Subject: Delivery robot for hotels

Hello,

We make service equipment for hotels and sell it through dealers, who also install and repair it. Their customers want a self-driving robot that takes small orders from the front desk to the guest's room, using the lift, and then returns to its dock. It needs one locked cargo bay and a touch screen. We plan on 1,500 a year.

It should carry 10 kg, including a box 200 mm wide, 220 deep and 240 high, and guests should not have to reach lower than 500 mm. It drives at 1.0 m/s on level carpet or stone, and climbs and holds on 10 degree ramps with its full load. Our lifts have steps of up to 10 mm and gaps of up to 30 mm. One charge should last 8 hours at an average of 90 W. Corridors are narrow, so keep it within 560 mm across and 1,100 mm high. Two people must be able to lift it: 55 kg at most.

Guests and children will walk into it. It must notice a touch from any side, stay off stairs forwards and backwards, and have an emergency stop to IEC 60204-1. The door may press with 50 N at most, and gaps near moving parts follow ISO 13857. Drinks will be spilled on it.

Our dock exists already. It charges 25.6 V packs at 5 A through two contacts, one above the other, 22 mm apart, with their middle 173 mm above the floor.

A dealer's fitter must reach the fuses and computers in the hotel without taking the body off.

Parts and assembly should stay under 3,000 euros. We are an assembly firm with two lines and no press shop, and tooling must pay for itself within two years.

Regards

**Design reasoning**

**What the ramp and the lift ask**

The robot may weigh 55 kg; I aim for 50 kg, so 60 kg loaded. On a 10 degree ramp the slope pulls with 60 x 9.81 x sin 10° = 102 N, and carpet adds about 19 N. At a 165 mm wheel that is 121 x 0.0825 / 2 = 5.0 N m for each of two motors. Holding takes 102 x 0.0825 = 8.4 N m.

The robot also has to turn round in a lift. With the drive axle 150 mm behind the middle, a 500 mm base would sweep a circle of 800 mm. With the axle in the middle it sweeps only its own 500 mm. So the base is round, with a drive wheel at each side and castors before and behind.

**Keeping the drive wheels on the floor**

Four castors stand 296 mm apart lengthwise. At the foot of a ramp the middle of that span lies 296 / 4 x tan 10° = 13 mm above the floor, so fixed drive wheels would hang in the air. Each wheel therefore travels 14 mm up and 14 mm down.

Each motor sits in a milled aluminium carrier that slides on two hardened 12 mm rods. Four springs of 34 N and the weight of wheels and carriers, about 90 N, put 226 N on the tyres. Holding on the slope then needs a friction of 102 / 226 = 0.45, and climbing on carpet 121 / 226 = 0.54. Loaded, the castors carry the other 363 N, or 91 N each on average; they are rated for 50 kg.

At its peak of 13 N m a motor pushes with 158 N at the floor, 138 mm below the middle of the ball bushes. Shared by two rods, over bushes 36 mm apart, that is 303 N a bush, plus 40 N of direct push. The bushes take 410 N.

The motors are bought hub servos of 6.5 N m, each with a 5 N m spring-applied brake. A geared motor would need length inside the base, where the battery has to go. At 116 rpm the wheel runs at 1.0 m/s.

**Heavy things low, the bay high**

The guest must not reach below 500 mm, so the bay lies above the electronics, with its mat at 559 mm. The battery, 25.6 V and 36 Ah, hangs between the wheels. It is built from 48 round cells, 32 mm thick and 70 mm long. Staggered four high and six deep, in two rows side by side, they take 141 x 211 x 117 mm of its 165 x 215 x 133 mm. With case and board it weighs about 7.4 kg. Six laser-cut plates form the frame. The lower four are steel; the top two are aluminium, because weight at 850 mm makes the robot tip sooner.

**One lidar that sees all round**

A lidar on the head would look over low trolleys, and one in a front recess would be blind behind. Two would cost more. I put one in the middle, in a 27 mm slit between base and body. Three 20 mm posts on a radius of 182 mm carry the body across the slit. They hide 3 x 6.3 = 19 degrees, and the cables at the rear up to 13 more.

A depth camera and two range sensors behind the head's infrared-passing collar watch the floor ahead. Five cliff sensors look down before and behind the castors.

**A base that feels a touch**

A contact strip would cover one height only. Instead the whole outer base floats on the sensor deck, centred by four springs. It moves 6 to 7.3 mm, and a switch trips after 1.5 mm at its pad. Straight ahead, 5.5 mm are then left, which stop the robot from 0.1 m/s at 0.1² / (2 x 0.0055) = 0.9 m/s². So the other sensors must slow it to 0.1 m/s beside an obstacle. At the limit of 1 m/s² that leaves the controls only 5 ms to answer. Their delay must be measured and the speed lowered to suit: 0.08 m/s leaves 29 ms. Steel hooks under the deck let people lift the robot by this shell.

**A door that stays inside the body**

A hinged door would swing about 230 mm into the corridor. I use a curved panel of 175 mm radius that turns round the bay, inside the body. It hangs from a steel sector on two ball bearings. A worm gearmotor of 0.28 N m drives it 8 to 1, for 2.2 N m before gear losses, and opens it by 95 degrees in 2.1 s. The worm holds it shut without a brake. The current limit allows 4 N m, which is 4 / 0.175 = 23 N at the panel. A valance leaves a 7 mm slot before the drive.

**Tools that 3,000 robots must pay for**

Two years make 3,000 robots. For that number I choose injection moulds for the shells, in ABS 3 to 3.5 mm thick, with drafted ribs and edges. One band moulding serves front and rear, and one strip serves both sides. Without a press shop, plates and brackets are laser-cut and bent. Skirt, light ring and door guide have radial screw slots, so they can shrink and stay centred.

**Power, stop and wiring**

The emergency stop has two contacts. One cuts the door drive and makes the wheel driver ramp down in 0.8 s; the other cuts the drive supply 1 to 3 s later. From 1 m/s the ramp takes 0.4 m. The buttons sit in a well whose floor falls 3 degrees to an open rear edge, so a spilled drink runs off.

Motor cables leave through the hollow shafts in slack loops, and the leads to the floating base have slack bows. The body's main cable parts at a plug behind the service hatch.

**Assembly and service**

Battery, castors, rods, wheels and feet go on the chassis first. Then follow the sensor deck, the floating base and the lidar, next the body floor, bay and door, and last the shells and head. One captive screw opens the hatch to the computers. Four screws let the lower base ring down to the floor, which uncovers the fuses and the battery plug. To change the battery, the robot has to be lifted and its bottom cover taken off.

**Check against the brief**

- Load, box and reach: met. The opening is about 226 x 272 mm, the floor takes a box 200 wide and about 250 deep, and the mat lies at 559 mm.
- Locked bay and touch screen: both are there. The worm holds the door, but how hard a pull its plastic gear withstands is to be tested.
- Lift and return to the dock: a bought radio calls the lift, and infrared eyes guide the docking; both to be tested.
- Speed: met, 1.0 m/s.
- Ramp: met for torque, 5.0 of 6.5 N m, and for holding, 8.4 of 10 N m. At the ramp's foot the springs relax and each tyre keeps only about 74 N, so grip there and on the slope is to be tested.
- Steps and gaps: to be tested. The front castors trail 20 mm and so carry 363 x 168 / 296 = 206 N. From rest, a 10 mm step asks 206 x tan 48° = 229 N, a friction above 1, so the robot must take it rolling, at 0.25 m/s. In a 30 mm gap a castor drops 4 mm.
- Running time: met. The robot switches off with a tenth left, so 30 Ah would last only 7.7 h at 90 W. The 36 Ah pack gives 36 x 25.6 x 0.9 / 90 = 9.2 h when new, which still leaves 8 h when an eighth of its capacity is lost with age.
- Size: met, 500 across and 977 high. Mass: 50 kg by estimate, to be weighed.
- Touch: partly missed. The base notices a push toward its middle from any side. But a sideways push in line with the rear guide pin hardly moves the shell, and the body above has no touch sensing. The pin must give way sideways on springs and trip a switch of its own, as the shell then turns about its middle and presses none of the others. The body needs strips of capacitive foil behind its skin and its door, with gaps for the aerials inside; pin, foil and radio are to be tested. On a ramp, at 0.3 m/s², the stop from 0.1 m/s takes 17 mm, more than the shell's travel. Beside an obstacle there, the limit is 0.04 m/s: 0.04² / (2 x 0.3) = 2.7 mm.
- Stairs: to be tested in both directions. Reversing is held to 0.2 m/s. That takes 20 of the 34 mm between cliff sensors and castors, but 67 mm on a ramp, so the limit there must be 0.1 m/s.
- Emergency stop: laid out as stop category 1; to be tested. The standard also wants a yellow ground round the red head, which the black cap must get.
- Door force: 23 N by the current limit, to be measured. Gaps: met before the gears, as the pinion lies 69 mm behind the 7 mm slot and ISO 13857 asks 40 mm for children, but missed at the door itself. The door's tabs pass through that slot, and its edges run into slots 8 to 13 mm wide between bay and shell, and a finger fits into both. Lips must narrow them until none does; then these places are to be tested, and the door's friction too. Missed at the tyres as well: a hand fits under the skirt, 37 mm above the floor, so guards beside them must be worked out.
- Spills: to be tested.
- Dock contacts: met for height; they lie at 162 and 184 mm. But they sit 8 mm inside the base's outline, so the buyer must be asked how far the dock's contacts reach, and which is positive.
- Service access: met for the fuses and computers. The control board and the lidar are reached only with the body off.
- Cost and payback of the tools: not costed; both must be worked out from quotes before a mould is ordered. The single lidar, shared mouldings, bought hub motors and laser-cut plates serve it.

The small castors are the main trade-off. A push of about 35 N on the empty robot's head lifts the rear pair, so the controller keeps to 1 m/s² on the level, 1.25 m/s² in an emergency stop from full speed, and 0.3 m/s² on ramps. That doesn't help when a child leans on it: over the castors alone, the empty robot falls forward at 48 N.

So four aluminium feet hang from the chassis on a radius of 208 mm, two before and two behind the castors. They end 18 mm above the floor, clear of a 10 mm step and of the 15 mm by which a ramp rises under them. They catch the robot at a lean of 12 degrees. With its centre of gravity about 280 mm up, its weight then still lies 154 mm behind the feet's edge, which holds 490 x 0.154 / 0.98 = 77 N at the head. Loaded and pushed down a 10 degree ramp, it withstands 46 N instead of 16.

Slantwise, between castor and wheel, the feet hardly help: there it falls at about 55 N, and loaded on a ramp at about 25 N. A child can lean harder than that, so this is still missed. What more it takes, such as feet beside the wheels or ballast, has to be worked out, and the fall onto the feet has to be tested.

The model that follows doesn't have the door's lips, the tyres' guards, the yellow ground, the further touch sensing or more than these four feet yet. All five hold up its release.

design.py (build123d, millimetres) builds the pieces and their assembly, and ends with product, the parts list, where each made piece names the folder of its shop programs. Part 1 of 5:

FILE: design.py
"""Hotel delivery robot: a round differential-drive base, a waisted body with one cargo bay, and a screen head. The front is -y."""

import functools
import math

from build123d import *


# Mouldings
WALL = 3
SEAM = 0.5  # gap between neighbouring shells
DRAFT = 1
RIB, RIB_DRAFT, EDGE_DRAFT, SHUT_OFF = 2, 0.6, 2, 3  # the last is the lean of faces where steel shuts on steel
FILLET, ROOT_FILLET, LEDGE_FILLET = WALL / 2, RIB / 2, WALL / 4  # inside corners: between walls, at thin walls and bosses, and along the hatch's ledge
GATE_RELIEF_D = 7.5  # where a moulding seats on its gated face, the stub of the sprue stands in a hole of the plate
SHRINK_SLOT = 5  # far screws pass through slots that point to the robot's axis: the moulding stays centred however it shrinks
TAB_W, TAB_TIP, TAB_SEAT, TAB_ROOT, TAB_HOLE = 12, 5, 5.5, 75, 3.6  # fixing tabs: width, ahead of and behind the screw, drafted root, drilled hole
CUP_BORE, CUP_WALL = 9, 2.2  # sunk screw cups
CLEAR = {2: 2.4, 3: 3.4, 4: 4.5, 5: 5.5, 6: 6.6, 8: 9, 10: 10.5}  # clearance holes, ISO 273
COUNTERSINK_D = 6.8  # for ISO 10642 M3
TAPPING_D, TAPPING_PILOT, TAPPING_BOSS = 4.2, 3.3, 8.4

# Base: one barrel, split at its widest line into a ring and a shell, which float together as the bumper
BASE_R, BASE_ARC, BASE_SEAM_Z = 250, 320, 148.5
BASE_LOW, BASE_TOP = 59, 265
BASE_LOW_EDGE, BASE_TOP_EDGE = 5, 10
BASE_WALL, BASE_MOUTH_R, BASE_MOUTH_TOP = 3.5, 232.2, 68  # the ring's mouth passes over the skirt
JOINT_LIP, JOINT_LOW, JOINT_PLAY = 1.4, 143, 0.8  # the shell's lip in the ring's rebate, with room for unequal shrinkage
LINK, LINK_PITCH, LINK_ANGLES = (12, 36), 26, (-150, -85, 85, 150)  # steel links across the seam
COVER_R, COVER_PLAY, COVER_GAP, LEDGE_R = 219.5, 8, 1.5, 200
LEDGE_TOP = BASE_TOP - WALL - COVER_GAP
COVER_CUPS = [(x, y) for x in (-85, 85) for y in (-60, 60)]
SONAR_Z, SONAR_D, SONAR_PITCH, SONAR_ANGLE, SONAR_FACE_R = 243, 16, 26, 15.5, 231
SONAR_HOLE, EYE_HOLE, SENSOR_HOLE_L = 16.5, 5, 17
SONAR_BOX, SONAR_HEAD_L, SONAR_THREAD_L, SONAR_HOLES = (46, 24, 20), 12, 7, [(-14, -207), (14, -207)]
SONAR_TOP = SONAR_Z + SONAR_BOX[2] / 2
EYE_Z, EYE_D, EYE_L, EYE_SUNK = 254, 4.95, 9, 1.2
DOCKING_EYE_Z = 210  # over the charging contacts
SCALLOP_ANGLE, SCALLOP_W, SCALLOP_H = 35, 45, 3.5
SKIRT_LOW, SKIRT_TOP, SKIRT_LOW_R, SKIRT_TOP_R, SKIRT_WALL = 37, 57, 229, 231, 2.5
SKIRT_CUPS = [(x, y) for x in (-160, 160) for y in (-112, 112)]
CLIFF_R, CLIFF_ANGLES, CLIFF_D, CLIFF_L, CLIFF_Z, CLIFF_WINDOW = 212, (-40, 0, 40, 140, -140), 12, 45, 64, 20  # they look down before and behind the castors, from over their sweep

# Bumper suspension: the shell glides on the sensor deck in any direction. Six pads stop on the deck's rim, and four steel hooks reach under it
SWITCH_ANGLES = (-145, -35, 35, 145)
BUMPER_TRAVEL, STOP_PAD_ANGLES, STOP_PAD_W, STOP_PAD_T, STOP_PAD_LOW, STOP_RIB_PITCH = 6, (*SWITCH_ANGLES, -90, 90), 32, 2.4, 226.5, 16
BUMPER_REACH = BUMPER_TRAVEL / math.cos(math.radians(SWITCH_ANGLES[2]))  # straight ahead, midway between two pads
BUMPER_HOOK, BUMPER_HOOK_ANGLES, BUMPER_LIFT = (22, 29, 24), (-135, -45, 45, 135), 1  # foot, height, width; its play under the deck
BUMPER_HOOK_R, BUMPER_HOOK_SCREW_Z, BUMPER_HOOK_LUG_LOW = 222.5, 244, 233  # the outer face of the lug that it is screwed to
BUMPER_PIN_Y, BUMPER_SLOT, BUMPER_LUG = 190, (24, 9), (22, 34)  # a screw head in a slot keeps it from spinning
GLIDE_R, GLIDE_ANGLES, GLIDE_D, GLIDE_T, GLIDE_STEM, GLIDE_LUG_D = 202, (-160, -63, 63, 160), 12, 1.5, 4, 18
BUMPER_SPRING_Z, BUMPER_SPRING_R, BUMPER_SPRING_ANGLES, CRADLE_R, CRADLE_LOW = 242, 184.5, (-128, -52, 52, 128), 212, 234
BUMPER_SPRING = dict(wire=1.2, outer=10, active_coils=11, free_length=41, fitted_length=33)  # long enough to lean as the bumper swings about its pin
SPRING_BRACKET, SPRING_BRACKET_SCREWS = (26, 21, 28), [(18, -7), (18, 7)]  # foot, height, width
SWITCH, SWITCH_PITCH, SWITCH_HOLE, SWITCH_BELOW, SWITCH_TAG, SWITCH_TAGS_X = (49, 18, 17.5), 25.4, 4.2, 5.5, (0.8, 6.4, 4.8), (-20, 0, 20)
SWITCH_BUSH_D, SWITCH_BUSH_END, PLUNGER_D, PLUNGER_L, PLUNGER_TIP = 12, 25.5, 8, 17, 33  # the ends count from the fixing holes
SWITCH_PRETRAVEL, SWITCH_OVERTRAVEL = 0.5, 5.5
SWITCH_TRIP, SWITCH_ADJUST, SWITCH_PLATE = 1.5, 2, (38, 12)  # each is slid in its slots until it trips with a 4.5 mm gauge between pad and rim

# Body: a solid of revolution whose flank is one arc. Angles count from the front toward +x.
WAIST_R, WAIST_Z, FLANK_ARC = 195, 690, 2240
BAND_LOW, BAND_TOP, SHELL_ARC, SHELL_CORNER = 292, 343, 70, 28
SHELL_LOW = BAND_TOP + SEAM
CREASE_Z, STRIP_TOP, CROWN_ARC = 887, 885, 89.5
STRIP_ARC = 90 - SHELL_ARC - math.degrees(SEAM / WAIST_R)
LIP_R, LIP_FLARE_Z, LIP_FLARE = 177, 876, 0.28
BEVEL = [  # the rim round the door opening: angle and height of its inner lip, then of its outer crease
    (0, 562, 0, 540), (10, 562, 10, 540), (19, 562, 19, 540), (27, 564, 27, 541), (34, 572, 35, 550), (39, 588, 40.5, 570),
    (41.3, 615, 43.2, 604), (41.6, 660, 44.2, 655), (41.7, 720, 44.6, 718), (41.8, 780, 44.8, 777), (42.8, 838, 45.6, 824),
    (47, 876, 49.5, 860), (53, 899, 55, 879), (62, 909, 62, 887), (72, 906.5, 72, 887), (82, 904, 82, 887), (91, 904, 91, 887), (100, 906, 100, 887)]
REAR_BEVEL = [(angle, lip, angle, CREASE_Z) for angle, lip in ((0, 897), (20, 897.4), (40, 898.6), (60, 900.4), (80, 902.7), (100, 905.2))]
HATCH_W, HATCH_LOW, HATCH_TOP, HATCH_TOP_R, HATCH_LOW_R, HATCH_SCREW_Z = 252, 339, 528, 15, 26, 521
HATCH_LEDGE, HATCH_LEDGE_LOW, HATCH_BOSS_D, HATCH_BOSS_L, INSERT_D, INSERT_L = 7, SHELL_LOW + 5 * WALL, 10, 8, 4, 4
KEEPER_D, KEEPER_T = 6, 0.5  # the washer that keeps the screw in the hatch, as its grip
HOOK_R, HOOK_T, HOOK_LOW, HOOK_LIFT = 218.7, 2.5, 336, 9  # tongues that drop behind the band
HOOK_X, HOOK_W, HOOK_FOOT_R, TONGUE_W = 150, 32, 213, 148
LAP_ARC, LAP_T, LAP_LOW, LAP_TOP = 4, 2, 378, 780  # the side strips reach behind the shells
BAND_TABS = [(-182, -90), (-102, -175), (102, -175), (182, -90)]
FRONT_TABS, REAR_TABS, STRIP_TABS = [(-149, -66), (149, -66)], [(-92, -134), (92, -134)], [(-26, -161), (26, -161)]
VENT_SLOT, VENT_ROWS, VENT_ROW_PITCH = (44, 3.5), 6, 8  # in the rear shell
BREATHER_D, BREATHER_Z, BREATHER_PITCH, BREATHERS = 6, 520, 14, 7  # over them
RING_R, RING_BORE_R, RING_LOW, RING_H, RING_CUP_R, RING_CUP_ANGLES = 224, 196, 293, 14, 186, (-140, -45, 45, 140)
LED_STRIP, LED_Z = (2, 10), RING_LOW + WALL + ROOT_FILLET

# Head
COLLAR_LOW, COLLAR_FOOT, COLLAR_R, COLLAR_LIP_ARC, WINDOW_ARC = 878, 886, 176, 49, 28
HEAD = [  # sections of the cap: height, tilt, half width, reach to the front and to the rear, fullness
    (912, 3, 184, 184, 184, 2), (916, 3, 180, 182, 181, 2), (920, 2.8, 170, 179, 176, 2.1), (925, 2.3, 157, 176, 168, 2.3),
    (931, 1.7, 145, 172, 158, 2.6), (939, 1, 133, 166, 143, 3), (950, 0.4, 121, 157, 115, 3.6), (963, 0, 111, 146, 76, 4.3), (978, 0, 103, 132, 30, 5)]
RIM_Z, RIM_TILT, RIM_R, HEAD_TOP = HEAD[0][0], HEAD[0][1], HEAD[0][2], HEAD[-1][0]
SCREEN_Y, SCREEN_Z, SCREEN_SLOPE, APRON_Z = -106, 953, 23.5, 927
SCREEN_LIT, SCREEN_GLASS, SCREEN_CASE = (154, 86), (176, 104, 1.2), (162, 92, 11)  # 7 inch panel
HEAD_LUG_R, HEAD_LUG_ANGLES, HEAD_LUG_W, HEAD_LUG_Z = 150, (-130, -75, 75, 130), 16, 912
HEAD_FOOT_R, HEAD_FOOT_ANGLES = 165, (-75, -35, 35, 75)  # the collar stands on the head deck under the screen
WELL_W, WELL_FRONT, WELL_Y, WELL_Z, WELL_CORNER, WELL_DRAFT, WELL_FALL = 136, 42, 85, 933, 10, 8, 3  # button well behind the screen: its floor falls to an open rear edge
WELL_SCREWS, WELL_BOSS_D, WELL_BOSS_TOP = [(x, WELL_Y + y) for x in (-58, 58) for y in (-31, 31)], 14, 938  # the screws stand clear of the wet floor
BUTTON_D, BUTTON_X, KEY_D, KEY_NOTCH, PANEL_PLAY = 16, 38, 22, (3.2, 13.1), 0.3  # 16 and 22 mm panel holes to IEC 60947-5-1
GASKET_T, GASKET_FITTED, BUTTON_GASKET_D, HEAD_WASHER = 0.6, 0.5, 20, (3, 7, 0.5)
CAMERA, CAMERA_Y, CAMERA_Z, CAMERA_TILT = (44, 24, 24), -164.5, 898, 35  # it sees the floor from 0.45 m before the bumper
CAMERA_LENS, CAMERA_LENS_PITCH, CAMERA_FOOT, CAMERA_SCREWS = 10, 22, 14, [(-29, -150), (29, -150)]
SEAL_T, SEAL_H, SEAL_SQUEEZE = 8, 14, 2  # foam between the camera's lamp and its lens, up to the collar
RANGER, RANGER_X, RANGER_Y, RANGER_TILT, RANGER_YAW = (16, 10, 12), 60, -154, 45, 7  # two range sensors find the floor 0.9 m before the castors, in the wheels' tracks
RANGER_FOOT, RANGER_SCREWS, RANGER_LENS, RANGER_LENS_PITCH = 8, [(-12, 9), (12, 9)], 3, 5

# Frame: six plates, one above the other. The top two are aluminium, to keep the weight low
PLATE_T, CHASSIS_T, BEND_R = 3, 5, 3
CHASSIS_Z, DECK_Z, FLOOR_Z, BAY_Z, TOP_Z, HEAD_DECK_Z = 79, 228, 337, 540, 844, 877  # undersides
CHASSIS_TOP, DECK_TOP, FLOOR_TOP = CHASSIS_Z + CHASSIS_T, DECK_Z + PLATE_T, FLOOR_Z + PLATE_T
BAY_TOP, TOP_TOP, HEAD_DECK_TOP = BAY_Z + PLATE_T, TOP_Z + PLATE_T, HEAD_DECK_Z + PLATE_T
CHASSIS_R, DECK_R, FLOOR_R, BAY_R, TOP_R, HEAD_DECK_R = 230, 214, 215.8, 186, 168, 171
POST_D, POST_R, POST_ANGLES = 20, 182, (0, 120, 240)
PILLAR_D, PILLARS = 16, [(x, y) for x in (-122, 122) for y in (-126, 126)]
PROFILE, PROFILE_SLOT, PROFILE_BORE, PROFILE_TAP_L = 20, 6, 4.2, 14  # 20 x 20 profile, slot 6
LOWER_UPRIGHTS = [(x, y) for x in (-112, 112) for y in (-95, 95)]
UPPER_UPRIGHTS = [(x, y) for x in (-143, 143) for y in (-45, 45)]
LOWER_UPRIGHT_L, UPPER_UPRIGHT_L = BAY_Z - FLOOR_TOP, TOP_Z - BAY_TOP
SPACER_R, SPACER_ANGLES, SPACER_L, SPACER_THREAD = 150, (-166, -122, -54.5, 149.5), HEAD_DECK_Z - TOP_TOP, 12
GROMMET_HOLE, GROMMET_BORE, GROMMET_D, GROMMET_LIP, SMALL_BORE, SMALL_D = 26, 20, 32, 2, 8, 16
TRUNK_HOLE, TRUNK_BORE, TRUNK_D = 35, 28, 43  # the trunk's plug passes beside the other leads
DECK_WAYS, TRUNK_WAY, RISER_WAY = [(-104, -86), (104, -86), (52, 148)], (0, 122), (-147, 0)  # cable ways
RING_WAY, LAMP_WAY, SENSOR_WAY, SMALL_WAY = (-165, 0), (-105, -10), (-80, 40), 12  # cable ways
AIR_HOLE_D, AIR_HOLES = 10, [(x, -150) for x in range(-60, 61, 20)]

# Drive wheels and their suspension
WHEEL_D, WHEEL_W, TRACK, TYRE_T, TYRE_EDGE = 165, 45, 370, 15, 12
AXLE_Z = WHEEL_D / 2
SHAFT_D, SHAFT_FLATS, SHAFT_END, SHAFT_COLLAR_D = 16, 14, 61, 22
STATOR_D, STATOR_W, HUB_BEARING = 112, 24, (17, 35, 10)
BRAKE_D, BRAKE_BORE, BRAKE_T, BRAKE_GAP = 70, 45, 11, 0.2
ROD_X, ROD_Y, ROD_D = 143, 45, 12  # hardened and ground shafting, h6
ROD_SEAT_D, ROD_PILOT_PLAY, PILOT_L = 9.5, 0.05, 2.5  # each end stands in a reamed hole
CLIP, CLIP_GROOVE, CLIP_COLLAR = (10, 20, 1.2), 1.3, 2  # DIN 6799 size 10: the spring stays on its rod while the deck is off
SEAT_WASHER, ROD_WASHER = (13, 24, 2.5), (6.4, 17, 3)  # ISO 7089 M12, DIN 7349 M6
DROOP, BUMP = 14, 14  # the foot and the crest of a 10 degree ramp take 12.9
BUSH_D, BUSH_L, BUSH_SPACER, BUSH_SEAT_D, BUSH_END_PLAY, ROD_WAY_D = 21, 30, (14, 20, 6), 21.01, 0.2, 13  # LM12UU ball bushes in H7 seats
BUSH_SEAT_L = 2 * BUSH_L + BUSH_SPACER[2] + BUSH_END_PLAY
STOP_WASHER_BORE, STOP_WASHER_D, STOP_WASHER_T = 11.6, 19, 3
BUMP_BUFFER_D, BUMP_BUFFER_L, BUMP_BUFFER_THREAD = 25, 41.5, 6  # rubber over each carrier, with its steel disc: it cushions the last 1.5 mm of the travel
BUMP_STUD_L = 40  # two hexagon studs hold each bush plate, and end the travel under the deck
CARRIER_W, CARRIER_L, CARRIER_LUG, BUSH_PLATE_PITCH = 30, 120, 44, 40
CLAMP_T, CLAMP_GAP, CLAMP_PITCH = 6, 0.3, 30  # its screws take 3.5 N m
CARRIER_Z = CHASSIS_TOP + STOP_WASHER_T + DROOP
CARRIER_DROP = CARRIER_Z - (AXLE_Z - SHAFT_FLATS / 2 + CLAMP_GAP)
SPRING_LOW, SPRING_TOP = DECK_Z - BUMP - BUMP_STUD_L, DECK_Z - CLIP_COLLAR - CLIP[2] - SEAT_WASHER[2]
CARRIER_H = SPRING_LOW - PLATE_T - CARRIER_Z
WHEEL_SPRING = dict(wire=1.8, outer=23, active_coils=7.5, free_length=71, fitted_length=round(SPRING_TOP - SPRING_LOW, 1))  # 34 N each; the castors carry the rest
WHEEL_GAP, LUG_WAY_X = 4.5, 96
CARRIERS = [(-ROD_X, 0), (ROD_X, 0)]
RODS = [(x, y) for x, _ in CARRIERS for y in (-ROD_Y, ROD_Y)]

# Twin-wheel castors
CASTORS = [(x, y) for x in (-88, 88) for y in (-148, 148)]
CASTOR_D, CASTOR_W, CASTOR_WHEEL_W, CASTOR_TRAIL = 60, 44, 16, 20
CASTOR_STEM_D, CASTOR_STEM_L, CASTOR_RACE_D, CASTOR_RACE_H, CASTOR_PIN_D, CASTOR_AXLE_D, CASTOR_SWEEP_R = 10, 18, 30, 10, 8, 8, 57

# Feet before and behind the castors: they catch the robot when it is pushed over, and clear ramps and steps
FOOT_R, FOOT_ANGLES, FOOT_D, FOOT_LOW, FOOT_PLAY, FOOT_BORE, FOOT_SCREW_L = 208, (-170, -10, 10, 170), 20, 18, 1.5, 11, 40
FOOT_SEAT = CHASSIS_TOP - 0.5 - FOOT_SCREW_L  # the screws end short of the wheel driver

# Supply and electronics
BATTERY, BATTERY_Y, BATTERY_PLAY, PACK_VOLTS, PAD_T, PAD_GAP = (165, 215, 133), 20, 1, 25.6, 10, 7
STRAP_Y, STRAP_W, STRAP_FOOT, STRAP_SCREW_X = 65, 25, 26, 103
TRAY_LAP, TRAY_EARS, TRAY_SCREW_PITCH, PLUG_NOTCH = 5, (96, 258), (70, 238), (24, 8)
TRAY_WASHER = (5.3, 10, 1)  # ISO 7089 M5: the screws end short of the wheel driver
TRUNK_PLUG, TRUNK_PLUG_AT = (16, 26, 11), (-40, 60)
DRIVER, DRIVER_Y = (118, 78, 32), 172
LIDAR_FOOT, LIDAR_D, LIDAR_H, LIDAR_SCREW_PITCH = 76, 60, 58, 62
COMPUTER, COMPUTER_AT = (170, 120, 52), (0, -65)
ROUTER, ROUTER_AT, ROUTER_PLUG, ROUTER_AERIALS = (80, 60, 26), (-48, 55), (10, -18), [(-30, -20), (32, -20)]
RADIO, RADIO_AT, RADIO_PLUG, RADIO_AERIALS = (50, 40, 22), (58, 55), (0, -10), [(16, 10)]
EAR, EAR_T, EAR_INSET = 12, 2, 12  # mounting ears of the bought boxes
VENT_BRACKET, VENT_Y, VENT_Z, VENT_SCREWS = (28, 86, 196), 172, 390, [(18, -36), (18, 36)]  # foot, height, width
FAN, FAN_T, FAN_PITCH, FAN_BORE = 60, 15, 50, 57
SPEAKER, SPEAKER_X, SPEAKER_PITCH, SPEAKER_BORE, SPEAKER_DEPTH = 52, 66, 42, 46, 30
CONTACT, CONTACT_Z, CONTACT_PITCH, CONTACT_SCREW_X = (64, 12, 3), 173, 22, 20
BLOCK, BLOCK_Y, BLOCK_SCREW_X, BLOCK_WALL, BLOCK_PILOT_L = (90, 44, 29), 209, 33, 2.5, 13  # it lies back by more than the bumper's travel
TERMINALS = [(-CONTACT_SCREW_X, side * CONTACT_PITCH / 2) for side in (-1, 1)]  # the screw of each contact that takes its lead
CONTACT_SLEEVE, CONTACT_SLEEVE_HOLE = (3.2, 4.5, BLOCK_WALL), 4.7  # brass carries the current and the nut's force through the block's wall
CONTACT_WASHER = (3.2, 7, 0.5)  # DIN 137 M3, pressed flat
CONTACT_BRACKET, CONTACT_BRACKET_SCREWS, CONTACT_WINDOW = (32, 77, 86), [(20, -28), (20, 28)], (32, 54)
SERVICE_BRACKET, SERVICE_AT, SERVICE_SCREWS = (26, 42, 64), (-46, -182), [(18, -26), (18, 26)]  # behind the hatch: foot, height, width
PORT_D, PORT_RISE, PORT_PITCH = 12, 28, 22  # it holds the debug port and the socket for a 24 V rescue lead
BOARD_T, BOARD_INSET, BOARD_HOLE = 1.6, 5, 3.2
POWER_BOARD, POWER_AT, POWER_RISE = (130, 104), (0, -151), 20  # turned round, with its fuses to the front
CONTROL_BOARD, CONTROL_AT, CONTROL_RISE = (100, 70), (0, -100), 6
DOOR_BOARD, DOOR_AT, DOOR_RISE = (110, 70), (-61, -50), 6
POWER_SOCKETS = {"battery": ("right", 31), "driver": ("right", 11), "control": ("right", -9), "gauge": ("right", -31),  # edge, place along it
                 "trunk": ("left", 28), "computer": ("left", 6), "charge": ("left", -10), "brakes": ("left", -31)}
CONTROL_SOCKETS = {"left sonar": ("front", -30), "right sonar": ("front", 30), "front eye": ("front", 12),
                   "bumper 2": ("left", -21), "cliff 2": ("left", -12), "cliff 1": ("left", -2), "supply": ("left", 9), "bumper 3": ("right", -21), "cliff 3": ("right", -12),
                   "cliff 4": ("right", -2), "cliff 5": ("right", 8),
                   "bumper 1": ("rear", -35), "computer": ("rear", -24), "rear eye": ("rear", 14), "driver": ("rear", 24), "bumper 4": ("rear", 35)}
DOOR_SOCKETS = {"trunk": ("rear", -31), "shut": ("rear", -12), "lamp": ("rear", -3), "open": ("rear", 6), "power": ("rear", 15), "stop": ("rear", 25), "key": ("rear", 38.5),
                "motor": ("right", 12), "ring": ("left", 14), "lead": ("left", 3), "left ranger": ("front", 10), "right ranger": ("front", 24)}
SOCKET = (12, 10, 6)  # plug on a bought box

# Cargo door
DOOR_R, DOOR_ARC, DOOR_LOW, DOOR_TOP = 175, 54, 547, 876
DOOR_TRAVEL, DOOR_TABS = 95, [(-106, -119), (0, -159), (106, -119)]
SECTOR_Z, SECTOR_R, SECTOR_ARC, SECTOR_HUB_R, SECTOR_WINDOW = 862, 166, 50, 30, (92, 143, 5, 41)  # window: radii and angles
DOOR_TAB_RISE = 6  # the door's tabs reach over the valance
DOOR_TAB_Z = SECTOR_Z + PLATE_T + DOOR_TAB_RISE
PIN_D, PIN_FOOT_D, PIN_FOOT_H, DOOR_BEARING = 12, 16, 3, (12, 28, 8)  # 6001
HUB_D, HUB_H, HUB_BORE, HUB_FLANGE_D, HUB_FLANGE_T, HUB_SCREW_R = 35, 24, 25, 56, 7, 23
HUB_Z, PIN_PRESS, SEAT_PLAY, SPIGOT_PLAY = TOP_TOP + PIN_FOOT_H, 0.005, 0.02, 0.1  # inner rings tight, k5; outer rings slide in, with retaining compound
PILOT_PLAY, PIN_WASHER = 0.03, (5.3, 15, 2)  # pin and gearbox stand in reamed holes of the head deck, which set the gears' distance
DOWEL_D, DOWEL_L, DOWEL_PRESS, DOWEL_PLAY, DOWEL_ANGLES = 3, 6, 0.02, 0.1, (-21, 21)  # they place the toothed arc
MODULE, PINION_TEETH, ARC_TEETH, ARC_COUNT, BACKLASH, PRESSURE_ANGLE = 1.25, 16, 128, 39, 0.3, 20
GEAR_W, ARC_RIM_R, ARC_BORE_R, ARC_SCREW_R, ARC_SCREW_ANGLES = 8, 75, 61, 68, (-42, 0, 42)
ARC_GATE_ANGLE = 4 * 360 / ARC_TEETH  # behind a tooth between the middle screw and a dowel
PINION_R, PINION_ANGLE, PINION_W = MODULE * (PINION_TEETH + ARC_TEETH) / 2, 17 * 360 / ARC_TEETH, 8
GEARBOX, GEARBOX_END, GEARBOX_HOLES = (46, 32, 25), 14.5, [(x, y) for x in (-25, 8) for y in (-9, 9)]
MOTOR_CAN, MOTOR_TAG, MOTOR_BUSH_D = (24.4, 31), (8, 0.5, 2.8), 10
MOTOR_SHAFT_D, MOTOR_SHAFT_L, MOTOR_SHAFT_FLAT, MOTOR_FLAT_L, PINION_PRESS = 6, 14, 5.5, 11, 0.025
GUIDE_H, GUIDE_FLOOR, GUIDE_WALL, GUIDE_PLAY, GUIDE_LUG_R, GUIDE_LUG_ANGLES = 9, 2.4, 3, 0.8, 161, (-48, 0, 38, 90, 143)
END_SWITCH, END_SWITCH_R, END_SWITCH_ANGLES = (12, 14, 13), 118, (-46, 141)
BUFFER_D = 20
VALANCE_R, VALANCE_T, VALANCE_H, VALANCE_LIP, VALANCE_ARC, VALANCE_LUG_R, VALANCE_LUG_ANGLES = 170.5, 2.2, 23, 5, 52, 159, (-38, 0, 38)

# Cargo bay
LINER_R, LINER_W, LINER_LOW, LINER_TOP, LINER_CORNER, LINER_EDGE, LINER_SILL, LINER_MOUTH = 169, 262, 553, 840, 20, 7, 566, 226
LINER_CUPS = [(x, y) for x in (-80, 80) for y in (-70, 70)]
MAT, MAT_CORNER, MAT_RECESS_D, MAT_RECESSES = (230, 290, 3), 90, 66, [(-40, 80), (40, 80)]
LAMP, LAMP_Y = (160, 12, 6), -115

ON_FOOT = (Align.CENTER, Align.CENTER, Align.MIN)
HANGING = (Align.CENTER, Align.CENTER, Align.MAX)
FAR = 600  # beyond the product, for cutting bodies


def tan(angle):
    return math.tan(math.radians(angle))


def polar(r, angle, z=0):
    """A point at an angle from the front toward +x."""
    return Vector(r * math.sin(math.radians(angle)), -r * math.cos(math.radians(angle)), z)


def round_about(r, angles):
    return [(polar(r, a).X, polar(r, a).Y) for a in angles]


def grid(dx, dy, at=(0, 0)):
    return [(at[0] + x * dx / 2, at[1] + y * dy / 2) for x in (-1, 1) for y in (-1, 1)]


def turned(points, angle):
    return [tuple(Vector(p).rotate(Axis.Z, angle))[:2] for p in points]


def meridian(angle):
    """The upright plane through the robot's axis at that angle: x outward, y up."""
    return Plane((0, 0, 0), polar(1, angle), polar(1, angle - 90))


def flank(z, depth=0):
    """The body's radius at a height, that deep under its skin."""
    return WAIST_R + FLANK_ARC - math.sqrt((FLANK_ARC + depth) ** 2 - (z - WAIST_Z) ** 2)


def lip_radius(z):
    return LIP_R + LIP_FLARE * max(z - LIP_FLARE_Z, 0)


def ring(profile, start=-180, end=180):
    """A profile of (radius, height) points, revolved between two angles. A third number rounds that corner."""
    with BuildPart() as part:
        with BuildSketch(meridian(start)) as section:
            Polygon(*[point[:2] for point in profile], align=None)
            for r, z, radius in [point for point in profile if len(point) == 3]:
                fillet(section.vertices().sort_by_distance((r, z, 0))[0], radius)
        revolve(axis=Axis.Z, revolution_arc=end - start)
    return part.part


def cove(corner, rim, way, radius):
    """The round all along the foot of a wall that rises from corner to rim, on a floor that runs outward (1) or inward (-1)."""
    corner, floor = Vector(corner), Vector(way, 0)
    wall = (Vector(rim) - corner).normalized()
    half = floor.get_angle(wall) / 2
    with BuildPart() as part:
        with BuildSketch(meridian(-180)):
            with BuildLine():
                arc = Bezier(corner + floor * radius / tan(half), corner, corner + wall * radius / tan(half), weights=[1, math.sin(math.radians(half)), 1])
                Polyline(arc @ 0, corner, arc @ 1)
            make_face()
        revolve(axis=Axis.Z)
    return part.part


def wedge(r0, r1, z0, z1, start=-180, end=180):
    return ring([(r0, z0), (r1, z0), (r1, z1), (r0, z1)], start, end)


def barrel(z0, z1, depth=0, arc=180, thick=None):
    """The body between two heights and arc degrees to each side: solid, or a layer of that thickness."""
    heights = (z0, (z0 + z1) / 2, z1)
    with BuildPart() as part:
        with BuildSketch(meridian(-arc)):
            with BuildLine():
                outer = [(flank(z, depth), z) for z in heights]
                ThreePointArc(*outer)
                if thick:
                    inner = [(flank(z, depth + thick), z) for z in (z0 + thick * tan(EDGE_DRAFT), heights[1], z1 - thick * tan(EDGE_DRAFT))]
                    ThreePointArc(*inner)
                    Line(outer[0], inner[0])
                    Line(outer[2], inner[2])
                else:
                    Polyline(outer[2], (0, z1), (0, z0), outer[0])
            make_face()
        revolve(axis=Axis.Z, revolution_arc=2 * arc)
    return part.part


def base_radius(z, depth=0):
    """The base's radius at a height, that deep under its skin."""
    return BASE_R - BASE_ARC + math.sqrt((BASE_ARC - depth) ** 2 - (z - BASE_SEAM_Z) ** 2)


@functools.cache
def base_form(depth=0):
    """The barrel of the base, that deep under its skin."""
    low, top = BASE_LOW + depth, BASE_TOP - depth
    side = [(base_radius(z, depth), z) for z in (low, BASE_SEAM_Z, top)]
    with BuildPart() as form:
        with BuildSketch(meridian(90)) as profile:
            with BuildLine():
                ThreePointArc(*side)
                Polyline(side[2], (0, top), (0, low), side[0])
            make_face()
            for corner, radius in ((side[0], BASE_LOW_EDGE), (side[2], BASE_TOP_EDGE)):
                fillet(profile.vertices().sort_by_distance((*corner, 0))[0], radius - depth)
        revolve(axis=Axis.Z)
    return form.part


def shell_form(rim, depth):
    """Half of the body below a bevelled rim, that deep under its skin."""
    rows = [(-a, z, -b, w) for a, z, b, w in rim[:0:-1]] + rim
    lip = [polar(lip_radius(z), a, z) for a, z, _, _ in rows]
    crease = [polar(flank(w), b, w) for _, _, b, w in rows]
    inner, outer, run = [], [], [0]
    for i, (p, q) in enumerate(zip(lip, crease)):
        across, along = (q - p).normalized(), lip[min(i + 1, len(lip) - 1)] - lip[max(i - 1, 0)]
        sunk = across.cross(along).normalized() * -depth
        inner.append(p + sunk - across * 4 * WALL)
        outer.append(q + sunk + across * 2 * WALL)
        run.append(run[-1] + (lip[min(i + 1, len(lip) - 1)] - p).length)
    bevel = Face.make_surface_from_curves(*[Edge.make_spline(points, parameters=run[:-1]) for points in (inner, outer)])
    whole = barrel(SHELL_LOW - depth, APRON_Z, depth, CROWN_ARC + depth) - lip_room(-depth / WALL)
    return min(whole.solid().split(bevel, keep=Keep.ALL), key=lambda half: half.center().Z)


def lip_room(grow=0):
    """What the shells leave free for door and head."""
    return ring([(0, 0), (LIP_R + grow, 0), (LIP_R + grow, LIP_FLARE_Z), (lip_radius(HEAD_TOP) + grow, HEAD_TOP), (0, HEAD_TOP)], 90, 450)


@functools.cache
def front_form(depth=0):
    return shell_form(BEVEL, depth)


@functools.cache
def rear_form(depth=0):
    """It is built facing the front."""
    return shell_form(REAR_BEVEL, depth)


def shell_room(form):
    """The inside of a shell, rounded along the bevel's crease."""
    with BuildPart() as room:
        add(form(WALL))
        fillet(room.faces().filter_by(GeomType.TORUS)[0].edges().filter_by(GeomType.BSPLINE), FILLET)
    return room.part


def head_plane(z=RIM_Z, tilt=RIM_TILT):
    return Plane(Pos(0, 0, z) * Rot(-tilt, 0, 0))


def screen_plane(depth=0):
    return Plane(Pos(0, SCREEN_Y, SCREEN_Z) * Rot(SCREEN_SLOPE, 0, 0)).offset(-depth)


def well_plane(depth=0, x=0):
    """The floor of the button well at a button, that deep under its skin."""
    return Plane(Pos(x, WELL_Y, WELL_Z) * Rot(-WELL_FALL, 0, 0)).offset(-depth)


def head_section(z, tilt, half, front, rear, power, count=12):
    place, halves = head_plane(z, tilt), []
    turns = [math.pi * k / count for k in range(count + 1)]
    radii = [(abs(math.cos(t)) ** power + abs(math.sin(t)) ** power) ** (-1 / power) for t in turns]
    for way, reach in ((1, rear), (-1, front)):
        points = [place.from_local_coords((way * half * r * math.cos(t), way * reach * r * math.sin(t))) for t, r in zip(turns, radii)]
        step = place.y_dir * way * reach * math.pi / count
        halves.append(Edge.make_spline(points, [step, -step], parameters=list(range(count + 1)), scale=False))
    return Face(Wire(halves))


def with_halfway_rows(rows):
    """The rows, and one on a smooth curve between each two: a loft through few sections bulges."""
    beyond = lambda a, b: tuple(2 * u - v for u, v in zip(a, b))
    run, out = [beyond(rows[0], rows[1]), *rows, beyond(rows[-1], rows[-2])], []
    for four in zip(run, run[1:], run[2:], run[3:]):
        out += [four[1], tuple((9 * (a + b) - p - q) / 16 for p, a, b, q in zip(*four))]
    return out + [rows[-1]]


def button_well(depth=0):
    """The room of the well, grown by that depth."""
    with BuildPart() as well:
        with BuildSketch(well_plane(depth)):
            with Locations((0, WELL_FRONT - WELL_Y - depth)):
                RectangleRounded(WELL_W + 2 * depth, RIM_R, WELL_CORNER + depth, align=(Align.CENTER, Align.MIN))
        extrude(amount=HEAD_TOP - WELL_Z + 10, taper=-WELL_DRAFT)
        fillet(well.faces().sort_by(Axis.Z)[0].edges(), FILLET + depth)
    return well.part


@functools.cache
def head_form(depth=0):
    """The head cap with its screen facet and button well, that deep under its skin."""
    rows = []
    for k, row in enumerate(HEAD):
        below, above = HEAD[max(k - 1, 0)], HEAD[min(k + 1, len(HEAD) - 1)]
        rise = lambda i, side: above[0] - below[0] + side * (above[i] * tan(above[1]) - below[i] * tan(below[1]))
        sizes = [row[i] - depth * math.hypot(1, (above[i] - below[i]) / rise(i, side)) for i, side in ((2, 0), (3, -1), (4, 1))]
        rows.append((row[0] - (0.3 if depth and k == 0 else 0), row[1], *sizes, row[5]))
    facet = lambda z: SCREEN_Y + (z - SCREEN_Z + depth * math.hypot(1, tan(SCREEN_SLOPE))) / tan(SCREEN_SLOPE)
    apron, top = APRON_Z - depth, HEAD_TOP - 1 - depth
    with BuildPart() as form:
        loft([head_section(*row) for row in with_halfway_rows(rows)])
        with BuildSketch(Plane.YZ):
            Polygon((-BASE_R, apron - 2), (facet(apron), apron), (facet(top), top), (BASE_R, top), (BASE_R, top + 20), (-BASE_R, top + 20), align=None)
        extrude(amount=BASE_R, both=True, mode=Mode.SUBTRACT)
        add(button_well(depth), mode=Mode.SUBTRACT)
        with BuildSketch(Plane.XY.offset(WELL_BOSS_TOP - depth)):
            with Locations(*WELL_SCREWS):
                Circle(WELL_BOSS_D / 2 - depth)
        extrude(amount=WELL_Z - WALL - WELL_BOSS_TOP, taper=-EDGE_DRAFT)
    return form.part


def head_room():
    """The inside of the cap, rounded where its flanks meet apron, facet, top and well."""
    with BuildPart() as room:
        add(head_form(WALL))
        fillet(room.faces().filter_by(screen_plane())[0].edges().filter_by(Axis.X), 2 * WALL)
        front, rear = [flanks.edges() for flanks in room.faces().filter_by(GeomType.BSPLINE).sort_by(SortBy.AREA)[-2:]]
        rim = room.faces().sort_by(Axis.Z)[0].edges()
        fillet([edge for edge in front + rear if edge not in rim and (edge in front) != (edge in rear)], FILLET)
    return room.part


def collar_form(depth=0):
    """The flared ring between door and cap, that deep under its skin."""
    with BuildPart() as form:
        with BuildSketch(Plane.XY.offset(COLLAR_LOW)):
            Circle(COLLAR_R - depth)
        with BuildSketch(head_plane()):
            Circle(RIM_R - depth)
        loft(ruled=True)
    return form.part


def tab(x, y, z):
    """A tab that reaches back from a front wall to a screw at x, y; z is its underside."""
    with BuildPart() as part:
        for back in (-TAB_TIP, TAB_SEAT + TAB_ROOT):
            more = 2 * (back - TAB_SEAT / 2) * tan(RIB_DRAFT)
            with BuildSketch(Plane.XZ.offset(back - y)):
                with Locations((x, z + WALL / 2)):
                    Rectangle(TAB_W + more, WALL + more)
        loft()
    return part.part


def with_drilled_tabs(moulding, places, z):
    with BuildPart() as part:
        add(moulding)
        with Locations(*[(x, y, z + WALL / 2) for x, y in places]):
            Cylinder(TAB_HOLE / 2, WALL + 1, mode=Mode.SUBTRACT)
    return part.part


def cup(x, y, seat, mouth, wall=CUP_WALL):
    """A sunk screw cup that bears at the height seat and opens at mouth. With a thinner wall: its bore."""
    way = 1 if mouth > seat else -1
    floor = seat + way * WALL * (1 - wall / CUP_WALL)
    radius = lambda z: CUP_BORE / 2 + wall + (abs(z - seat) - WALL) * tan(DRAFT)
    return Pos(x, y) * ring([(0, floor), (radius(floor), floor), (radius(mouth), mouth), (0, mouth)])


def add_cups(places, seat, mouth, hole=CLEAR[3]):
    """Screw cups on the piece that is being built."""
    add([cup(x, y, seat, mouth) for x, y in places])
    add([cup(x, y, seat, mouth, 0) for x, y in places], mode=Mode.SUBTRACT)
    add([Pos(x, y, seat) * Solid.make_cylinder(hole / 2, 4 * WALL, Plane.XY.offset(-2 * WALL)) for x, y in places], mode=Mode.SUBTRACT)


def add_feet(places, seat, mouth):
    """Cups without a hole on the piece that is being built."""
    add([cup(x, y, seat, mouth) for x, y in places])
    add([cup(x, y, seat, mouth, 0) for x, y in places], mode=Mode.SUBTRACT)


def add_shrink_slots(places, z):
    """Slots for M3 screws through a wall that stands on z, in the piece that is being built."""
    with BuildPart() as slots:
        with BuildSketch(Plane.XY.offset(z)):
            with Locations(*[Pos(x, y) * Rot(0, 0, math.degrees(math.atan2(y, x))) for x, y in places]):
                SlotOverall(SHRINK_SLOT, CLEAR[3])
        extrude(amount=WALL)
    add(slots.part, mode=Mode.SUBTRACT)


def roots(part, places, z):
    """The outer edges along which cups or bosses stand on a wall at that height."""
    rims = part.edges().filter_by(GeomType.CIRCLE)
    return [rims.filter_by(lambda rim: (rim.arc_center - Vector(x, y, z)).length < 0.01).sort_by(SortBy.RADIUS)[-1] for x, y in places]


def rib(low, x, inner, outer=BASE_R, width=RIB):
    """A drafted wall that hangs from the top of the base shell, at its front; the sizes hold at its lower edge."""
    with BuildPart() as part:
        with BuildSketch(Plane.XY.offset(low)):
            with Locations((x, -inner)):
                Rectangle(width, outer - inner, align=(Align.CENTER, Align.MAX))
        extrude(amount=BASE_TOP - low, taper=-RIB_DRAFT)
        add(base_form(WALL / 2), mode=Mode.INTERSECT)
    return part.part


def stop_pad():
    """It stops on the deck's rim; those at the front and the rear first press a switch."""
    face = DECK_R + BUMPER_TRAVEL + (DECK_TOP - STOP_PAD_LOW) * tan(RIB_DRAFT)
    return [rib(STOP_PAD_LOW, 0, face, face + STOP_PAD_T, STOP_PAD_W), *[rib(STOP_PAD_LOW, side * STOP_RIB_PITCH / 2, face + 1) for side in (-1, 1)]]


def hook_lug():
    """A bumper hook lies behind it, between two ribs that keep it from turning."""
    half = BUMPER_HOOK[2] / 2 + SEAM + RIB / 2
    return [rib(BUMPER_HOOK_LUG_LOW, 0, BUMPER_HOOK_R - STOP_PAD_T, BUMPER_HOOK_R, 2 * (half + RIB)), *[rib(BUMPER_HOOK_LUG_LOW, side * half, BUMPER_HOOK_R - 1) for side in (-1, 1)]]


def hook_lug_faces(angle):
    """The drafted inner and outer face of a hook's lug, at its screw; z points toward the robot's axis."""
    grown = (BUMPER_HOOK_SCREW_Z - BUMPER_HOOK_LUG_LOW) * tan(RIB_DRAFT)
    inner, outer = [Rot(0, 0, angle) * Pos(0, -r, BUMPER_HOOK_SCREW_Z) for r in (BUMPER_HOOK_R - STOP_PAD_T - grown, BUMPER_HOOK_R + grown)]
    return Plane(inner * Rot(-90, 0, 0)), Plane(outer * Rot(RIB_DRAFT - 90, 0, 0))


def spring_cradle():
    """The seat of a bumper spring, with ribs beside and above it."""
    top, half = BUMPER_SPRING_Z + BUMPER_SPRING["outer"] / 2, BUMPER_SPRING["outer"] / 2 + SEAM + RIB / 2
    face = BUMPER_SPRING_R + BUMPER_SPRING["fitted_length"] + (top - CRADLE_LOW) * tan(RIB_DRAFT)
    return [rib(CRADLE_LOW, 0, face, face + RIB, 2 * half), rib(top + SEAM, 0, CRADLE_R, face + 1), *[rib(CRADLE_LOW, side * half, CRADLE_R) for side in (-1, 1)]]


def base_mouth():
    """The cone that opens the bumper ring at its foot."""
    return ring([(0, BASE_LOW), (BASE_MOUTH_R, BASE_LOW), (base_radius(BASE_MOUTH_TOP, BASE_WALL), BASE_MOUTH_TOP), (0, BASE_MOUTH_TOP)])


def hook(x, width, foot=True):
    """A tongue on a shell's lower edge that drops between band and floor; its foot stands on the floor."""
    back, root = HOOK_R - HOOK_T, SHELL_LOW + HOOK_T
    profile = [(back, HOOK_LOW), (HOOK_R - 0.5, HOOK_LOW), (HOOK_R, HOOK_LOW + 2), (HOOK_R, SHELL_LOW, SEAM), (flank(SHELL_LOW, 1), SHELL_LOW),
               (flank(root + WALL, WALL - 0.1), root + WALL), (flank(root, WALL + 0.2), root + 0.1, ROOT_FILLET), (back + 0.8, root), (back, root - 0.8)]
    if foot:
        profile += [(back, FLOOR_TOP + HOOK_T + 0.2, ROOT_FILLET), (HOOK_FOOT_R, FLOOR_TOP + HOOK_T), (HOOK_FOOT_R, FLOOR_TOP + 0.25), (back, FLOOR_TOP + 0.05)]
    return ring(profile, -SHELL_ARC, SHELL_ARC) & Solid.make_box(width, FAR, FAR, Plane((x - width / 2, -FAR, 0)))


def corner_wedge(side, gap=0):
    """What the rounded lower corner of a shell leaves to the band."""
    r, foot = SHELL_CORNER, SHELL_LOW - 1
    at = polar(flank(SHELL_LOW), side * SHELL_ARC)
    with BuildPart() as part:
        with BuildSketch(Plane(at, polar(1, side * SHELL_ARC + 90), polar(1, side * SHELL_ARC))):
            with Locations((0, foot)):
                Rectangle(2 * r, 2 * r)
            with Locations((-side * (r + 1), foot + r)):
                Circle(r + gap, mode=Mode.SUBTRACT)
        extrude(amount=2 * WALL, both=True)
    return part.part


def beside_shell(side):
    """The room of a side strip, under the crown of a shell."""
    with BuildPart() as room:
        add(wedge(LIP_R - 2, BASE_R, BAND_LOW, APRON_Z, *sorted((side * SHELL_ARC, side * 100))))
        split(bisect_by=head_plane(STRIP_TOP + 1.7, -DRAFT), keep=Keep.BOTTOM)
    return room.part


def between_laps():
    """The middle of a side strip, drawn straight back."""
    edge = [(flank(z, WALL + SEAM + LAP_T) * math.sin(math.radians(STRIP_ARC)) - RIB, z) for z in (LAP_LOW - 1, (LAP_LOW + LAP_TOP) / 2, LAP_TOP + 1)]
    with BuildPart() as middle:
        with BuildSketch(Plane.XZ):
            with BuildLine():
                sides = [ThreePointArc(*[(side * x, z) for x, z in edge]) for side in (-1, 1)]
                Line(sides[0] @ 0, sides[1] @ 0)
                Line(sides[0] @ 1, sides[1] @ 1)
            make_face()
        extrude(amount=BASE_R, both=True)
    return middle.part


def hatch_prism(inset=0):
    """The outline of the service hatch, drawn back through the front with draft."""
    with BuildPart() as prism:
        with BuildSketch(Plane.XZ.offset(flank(HATCH_LOW) + 1)) as outline:
            with Locations((0, (HATCH_LOW + HATCH_TOP) / 2)):
                Rectangle(HATCH_W + 2 - 2 * inset, HATCH_TOP - HATCH_LOW + 1 - 2 * inset)
            fillet(outline.vertices().group_by(Axis.Y)[-1], HATCH_TOP_R - inset)
            fillet(outline.vertices().group_by(Axis.Y)[0], HATCH_LOW_R - inset)
        extrude(amount=-80, taper=DRAFT)
    return prism.part


def hatch_recess():
    """The room of the hatch, down to its ledge."""
    with BuildPart() as recess:
        add(hatch_prism())
        add(barrel(BAND_LOW, BAY_Z, WALL + SEAM), mode=Mode.SUBTRACT)
        fillet(recess.faces().filter_by(GeomType.TORUS)[0].edges(), LEDGE_FILLET)
    return recess.part


def hatch_seat(depth=0):
    """The face on which the hatch screw draws the hatch down; z points outward."""
    return Plane((0, WALL + 1 + depth - flank(HATCH_SCREW_Z), HATCH_SCREW_Z), (1, 0, 0), (0, -1, 0))


def facing(angle, r, z, aside=0):
    """A plane at a place on the base, with z outward."""
    return Plane(Rot(0, 0, angle) * Pos(aside, -r, z) * Rot(90, 0, 0))


def eye_seats(depth=0):
    """Where the front and the rear eye lie, that deep under the skin."""
    return [facing(angle, base_radius(z) - depth, z) for angle, z in ((0, EYE_Z), (180, DOCKING_EYE_Z))]


def sensor_holes():
    """The holes for the four ultrasonic heads and the eyes: a plane before each mouth, and the diameter."""
    heads = [facing(side * SONAR_ANGLE, base_radius(SONAR_Z) + 5, SONAR_Z, x) for side in (-1, 1) for x in (-SONAR_PITCH / 2, SONAR_PITCH / 2)]
    return [*[(mouth, SONAR_HOLE) for mouth in heads], *[(mouth, EYE_HOLE) for mouth in eye_seats(-8)]]


def link_screw_seats(side):
    """The mouths of the countersinks for the links: above the seam (1) or below it (-1)."""
    z = BASE_SEAM_Z + side * LINK_PITCH / 2
    return [facing(angle, round(base_radius(z), 1), z) for angle in LINK_ANGLES]


def add_link_holes(side):
    with Locations(*link_screw_seats(side)):
        CounterSinkHole(CLEAR[3] / 2, COUNTERSINK_D / 2, depth=2 * BASE_WALL, counter_sink_angle=90)


# ---------------------------------------------------------------- shells, cut from the skin, with their origin on the floor under the axis


def moulded_bumper():
    """The lower ring of the bumper."""
    top, rebate = BASE_SEAM_Z - SEAM, BASE_R - BASE_WALL + JOINT_LIP + JOINT_PLAY
    with BuildPart() as bumper:
        add(base_form())
        add(base_form(BASE_WALL) & wedge(0, BASE_R, BASE_MOUTH_TOP, BASE_TOP), mode=Mode.SUBTRACT)
        add(base_mouth(), mode=Mode.SUBTRACT)
        split(bisect_by=Plane.XY.offset(top), keep=Keep.BOTTOM)
        add(ring([(0, JOINT_LOW), (rebate - (top - JOINT_LOW) * tan(DRAFT), JOINT_LOW), (rebate, top), (0, top)]), mode=Mode.SUBTRACT)
        for side in (-1, 1):
            with BuildSketch(facing(side * SCALLOP_ANGLE, BASE_R, BASE_LOW)):
                Trapezoid(SCALLOP_W + 2 * SCALLOP_H, 2 * SCALLOP_H, 45)
            extrude(amount=-BASE_R / 5, mode=Mode.SUBTRACT)
    return bumper.part


def make_bumper():
    with BuildPart() as bumper:
        add(moulded_bumper())
        add_link_holes(-1)
    return bumper.part

def sonar_screws():
    return [p for side in (-1, 1) for p in turned(SONAR_HOLES, side * SONAR_ANGLE)]


def charging_notch():
    """The room that the base shell leaves round the charging block."""
    with BuildPart() as notch:
        with BuildSketch(Plane.XZ):
            with Locations((0, JOINT_LOW)):
                Trapezoid(BLOCK[0] + 12, CONTACT_Z + BLOCK[1] / 2 + 2 - JOINT_LOW, 90 - SHUT_OFF, align=(Align.CENTER, Align.MIN))
        extrude(amount=-FAR)
    return notch.part


def moulded_base_shell():
    """The upper half of the bumper, which carries the ring."""
    low, under, foot, inner = BASE_SEAM_Z + SEAM, LEDGE_TOP - WALL, DECK_TOP + GLIDE_T, BASE_R - BASE_WALL
    lean, tube = (low - JOINT_LOW) * tan(DRAFT), BUMPER_SLOT[1] / 2 + RIB
    with BuildPart() as shell:
        add(base_form())
        add(base_form(BASE_WALL), mode=Mode.SUBTRACT)
        split(bisect_by=Plane.XY.offset(low), keep=Keep.TOP)
        add(ring([(inner + lean, JOINT_LOW), (inner + JOINT_LIP - lean, JOINT_LOW), (inner + JOINT_LIP, low), (base_radius(low, BASE_WALL), low)]))
        add([Rot(0, 0, angle) * wall for wall in stop_pad() for angle in STOP_PAD_ANGLES])
        add([Rot(0, 0, angle) * wall for wall in hook_lug() for angle in BUMPER_HOOK_ANGLES])
        add([Rot(0, 0, angle) * wall for wall in spring_cradle() for angle in BUMPER_SPRING_ANGLES])
        add([Rot(0, 0, 180) * rib(foot, side * (tube - 0.6 * RIB), BUMPER_PIN_Y) for side in (-1, 1)])  # they brace the pin's slot
        add(wedge(0, LEDGE_R + WALL, under, BASE_TOP), mode=Mode.SUBTRACT)
        add(ring([(LEDGE_R, under), (COVER_R + WALL, under), (COVER_R + WALL + 0.2, BASE_TOP - WALL), (LEDGE_R, BASE_TOP - WALL)]))  # the ledge that slides under the cover
        add(ring([(0, LEDGE_TOP), (COVER_R - 0.2, LEDGE_TOP), (COVER_R, BASE_TOP), (0, BASE_TOP)]), mode=Mode.SUBTRACT)
        with BuildSketch(Plane.XY.offset(under)):  # lugs for the glides, and lug and slot for the pin
            with Locations(*round_about(GLIDE_R, GLIDE_ANGLES)):
                Circle(GLIDE_LUG_D / 2)
            with Locations((0, BUMPER_PIN_Y)):
                RectangleRounded(*BUMPER_LUG, 4)
        extrude(amount=WALL)
        with BuildSketch(Plane.XY.offset(foot)):
            with Locations((0, BUMPER_PIN_Y)):
                SlotOverall(BUMPER_SLOT[0] + 2 * RIB, 2 * tube, rotation=90)
        extrude(amount=under - foot, taper=-RIB_DRAFT)
        with BuildSketch(Plane.XY.offset(foot)):
            with Locations((0, BUMPER_PIN_Y)):
                SlotOverall(*BUMPER_SLOT, rotation=90)
        extrude(amount=under - foot, taper=RIB_DRAFT, mode=Mode.SUBTRACT)
        add_cups(round_about(GLIDE_R, GLIDE_ANGLES), foot, LEDGE_TOP, GLIDE_STEM)
        add_cups(sonar_screws(), SONAR_TOP, LEDGE_TOP)
        add(charging_notch(), mode=Mode.SUBTRACT)
    return shell.part


def make_base_shell():
    with BuildPart() as shell:
        add(moulded_base_shell())
        for mouth, d in sensor_holes():
            with Locations(mouth):
                Hole(d / 2, SENSOR_HOLE_L)
        add_link_holes(1)
        with Locations(*[hook_lug_faces(angle)[0] for angle in BUMPER_HOOK_ANGLES]):
            Hole(CLEAR[5] / 2, WALL)
    return shell.part


def make_base_cover():
    with BuildPart() as cover:
        with BuildSketch(Plane.XY.offset(BASE_TOP - WALL)):
            Circle(COVER_R - COVER_PLAY)
            Circle(LIDAR_D / 2 + 1, mode=Mode.SUBTRACT)
            with Locations(*round_about(POST_R, POST_ANGLES)):
                Circle(POST_D / 2 + SEAM, mode=Mode.SUBTRACT)
            with Locations(TRUNK_WAY):
                Circle(TRUNK_HOLE / 2, mode=Mode.SUBTRACT)
        extrude(amount=WALL)
        add_cups(COVER_CUPS, DECK_TOP, BASE_TOP)
    return cover.part


def make_skirt():
    floor, room = SKIRT_LOW + SKIRT_WALL, SKIRT_LOW_R - SKIRT_WALL
    with BuildPart() as skirt:
        add(ring([(0, SKIRT_LOW), (SKIRT_LOW_R - 1, SKIRT_LOW), (SKIRT_LOW_R + 0.3, SKIRT_LOW + 1.5), (SKIRT_TOP_R, SKIRT_TOP),
                  (SKIRT_TOP_R - SKIRT_WALL, SKIRT_TOP), (room + 0.5, floor), (0, floor)]))
        add(cove((room + 0.5, floor), (SKIRT_TOP_R - SKIRT_WALL, SKIRT_TOP), -1, SKIRT_WALL / 2))
        with BuildSketch(Plane.XY.offset(SKIRT_LOW)):  # openings for castors, wheels, cliff sensors and feet
            with Locations(*CASTORS):
                Circle(CASTOR_SWEEP_R)
            with Locations((-TRACK / 2, 0), (TRACK / 2, 0)):
                RectangleRounded(WHEEL_W + 2 * WHEEL_GAP, WHEEL_D - 2, 8)
            with Locations(*round_about(CLIFF_R, CLIFF_ANGLES)):
                Circle(CLIFF_WINDOW / 2)
            with Locations(*FEET):
                Circle(FOOT_D / 2 + FOOT_PLAY)
            Circle(room - 0.5, mode=Mode.INTERSECT)
        extrude(amount=2 * SKIRT_WALL, mode=Mode.SUBTRACT)
        add_feet(SKIRT_CUPS, CHASSIS_Z, SKIRT_LOW)
        fillet(roots(skirt, SKIRT_CUPS, floor), ROOT_FILLET)
        add_shrink_slots(SKIRT_CUPS, CHASSIS_Z - WALL)
    return skirt.part


def make_light_ring():
    cups, floor, top = round_about(RING_CUP_R, RING_CUP_ANGLES), RING_LOW + WALL, RING_LOW + RING_H
    lean = (RING_H - WALL) * tan(DRAFT)
    with BuildPart() as light:
        add(ring([(RING_BORE_R, RING_LOW), (RING_R - 2, RING_LOW), (RING_R - 0.2, RING_LOW + 2), (RING_R, top), (RING_R - RIB, top), (RING_R - RIB - lean, floor),
                  (RING_BORE_R + RIB + lean, floor), (RING_BORE_R + RIB, top), (RING_BORE_R + lean, top)]))
        add([cove((r + way * lean, floor), (r, top), way, ROOT_FILLET) for r, way in ((RING_BORE_R + RIB, 1), (RING_R - RIB, -1))])
        with BuildSketch(Plane.XY.offset(RING_LOW)):  # lugs
            for angle in RING_CUP_ANGLES:
                with Locations(Pos(polar(RING_CUP_R + 2, angle)) * Rot(0, 0, angle)):
                    RectangleRounded(22, 24, 4)
        extrude(amount=WALL)
        add_feet(cups, FLOOR_Z, RING_LOW)
        fillet(roots(light, cups, floor), ROOT_FILLET)
        add_shrink_slots(cups, FLOOR_Z - WALL)
    return light.part


def moulded_band():
    with BuildPart() as band:
        add(barrel(BAND_LOW, BAND_TOP, 0, SHELL_ARC, WALL))
        tips = barrel(BAND_TOP - WALL, BAND_TOP + SHELL_CORNER * 0.8, 0, SHELL_ARC, WALL)
        add([tips & corner_wedge(side, SEAM) for side in (-1, 1)])
        add([tab(x, y, FLOOR_Z - WALL) & barrel(BAND_LOW, BAND_TOP, WALL / 2) for x, y in BAND_TABS])
    return band.part


def make_band():
    return with_drilled_tabs(moulded_band(), BAND_TABS, FLOOR_Z - WALL)


def moulded_side_strip():
    arc = STRIP_ARC
    with BuildPart() as strip:
        add(barrel(BAND_LOW, STRIP_TOP, 0, arc, WALL))
        add(barrel(LAP_LOW, LAP_TOP, WALL + SEAM, arc + LAP_ARC, LAP_T) - between_laps())
        add(barrel(LAP_LOW + 1, LAP_TOP - 1, WALL / 2, arc, WALL / 2 + SEAM + LAP_T / 2) - between_laps())
        add(wedge(FLOOR_R + 0.2, flank(FLOOR_Z, 1), FLOOR_Z, FLOOR_TOP, -10, 10))  # it bears on the floor's edge
        add([tab(x, y, HEAD_DECK_TOP) & barrel(TOP_Z, STRIP_TOP, WALL / 2) for x, y in STRIP_TABS])
    return strip.part


def make_side_strip():
    return with_drilled_tabs(moulded_side_strip(), STRIP_TABS, HEAD_DECK_TOP)


def moulded_front_shell():
    with BuildPart() as shell:
        add(front_form())
        add(shell_room(front_form), mode=Mode.SUBTRACT)
        add([beside_shell(side) for side in (-1, 1)], mode=Mode.SUBTRACT)
        add([corner_wedge(side) for side in (-1, 1)], mode=Mode.SUBTRACT)
        add(barrel(HATCH_LEDGE_LOW, HATCH_TOP + 5, 1, 60, 2 * WALL - 1) & hatch_prism(SEAM - WALL))  # ledge behind the hatch
        fillet(shell.edges(Select.NEW), LEDGE_FILLET)
        add(hatch_recess(), mode=Mode.SUBTRACT)
        add(hatch_prism(HATCH_LEDGE), mode=Mode.SUBTRACT)
        add(hatch_prism() & wedge(0, BASE_R, BAND_LOW, HATCH_LOW + HATCH_LOW_R, -60, 60), mode=Mode.SUBTRACT)
        with BuildSketch(hatch_seat()):  # boss for the hatch screw's insert
            Circle(HATCH_BOSS_D / 2)
        extrude(amount=-HATCH_BOSS_L, taper=DRAFT)
        with BuildSketch(hatch_seat()):
            Circle(HATCH_BOSS_D / 2)
        extrude(amount=WALL, mode=Mode.SUBTRACT)
        with Locations(hatch_seat()):
            Cylinder(INSERT_D / 2, HATCH_BOSS_L, align=HANGING, mode=Mode.SUBTRACT)
        add([hook(-HOOK_X, HOOK_W), hook(HOOK_X, HOOK_W)])
        add([tab(x, y, HEAD_DECK_TOP) & (front_form(WALL / 2) + lip_room()) for x, y in FRONT_TABS])
    return shell.part


def make_front_shell():
    return with_drilled_tabs(moulded_front_shell(), FRONT_TABS, HEAD_DECK_TOP)
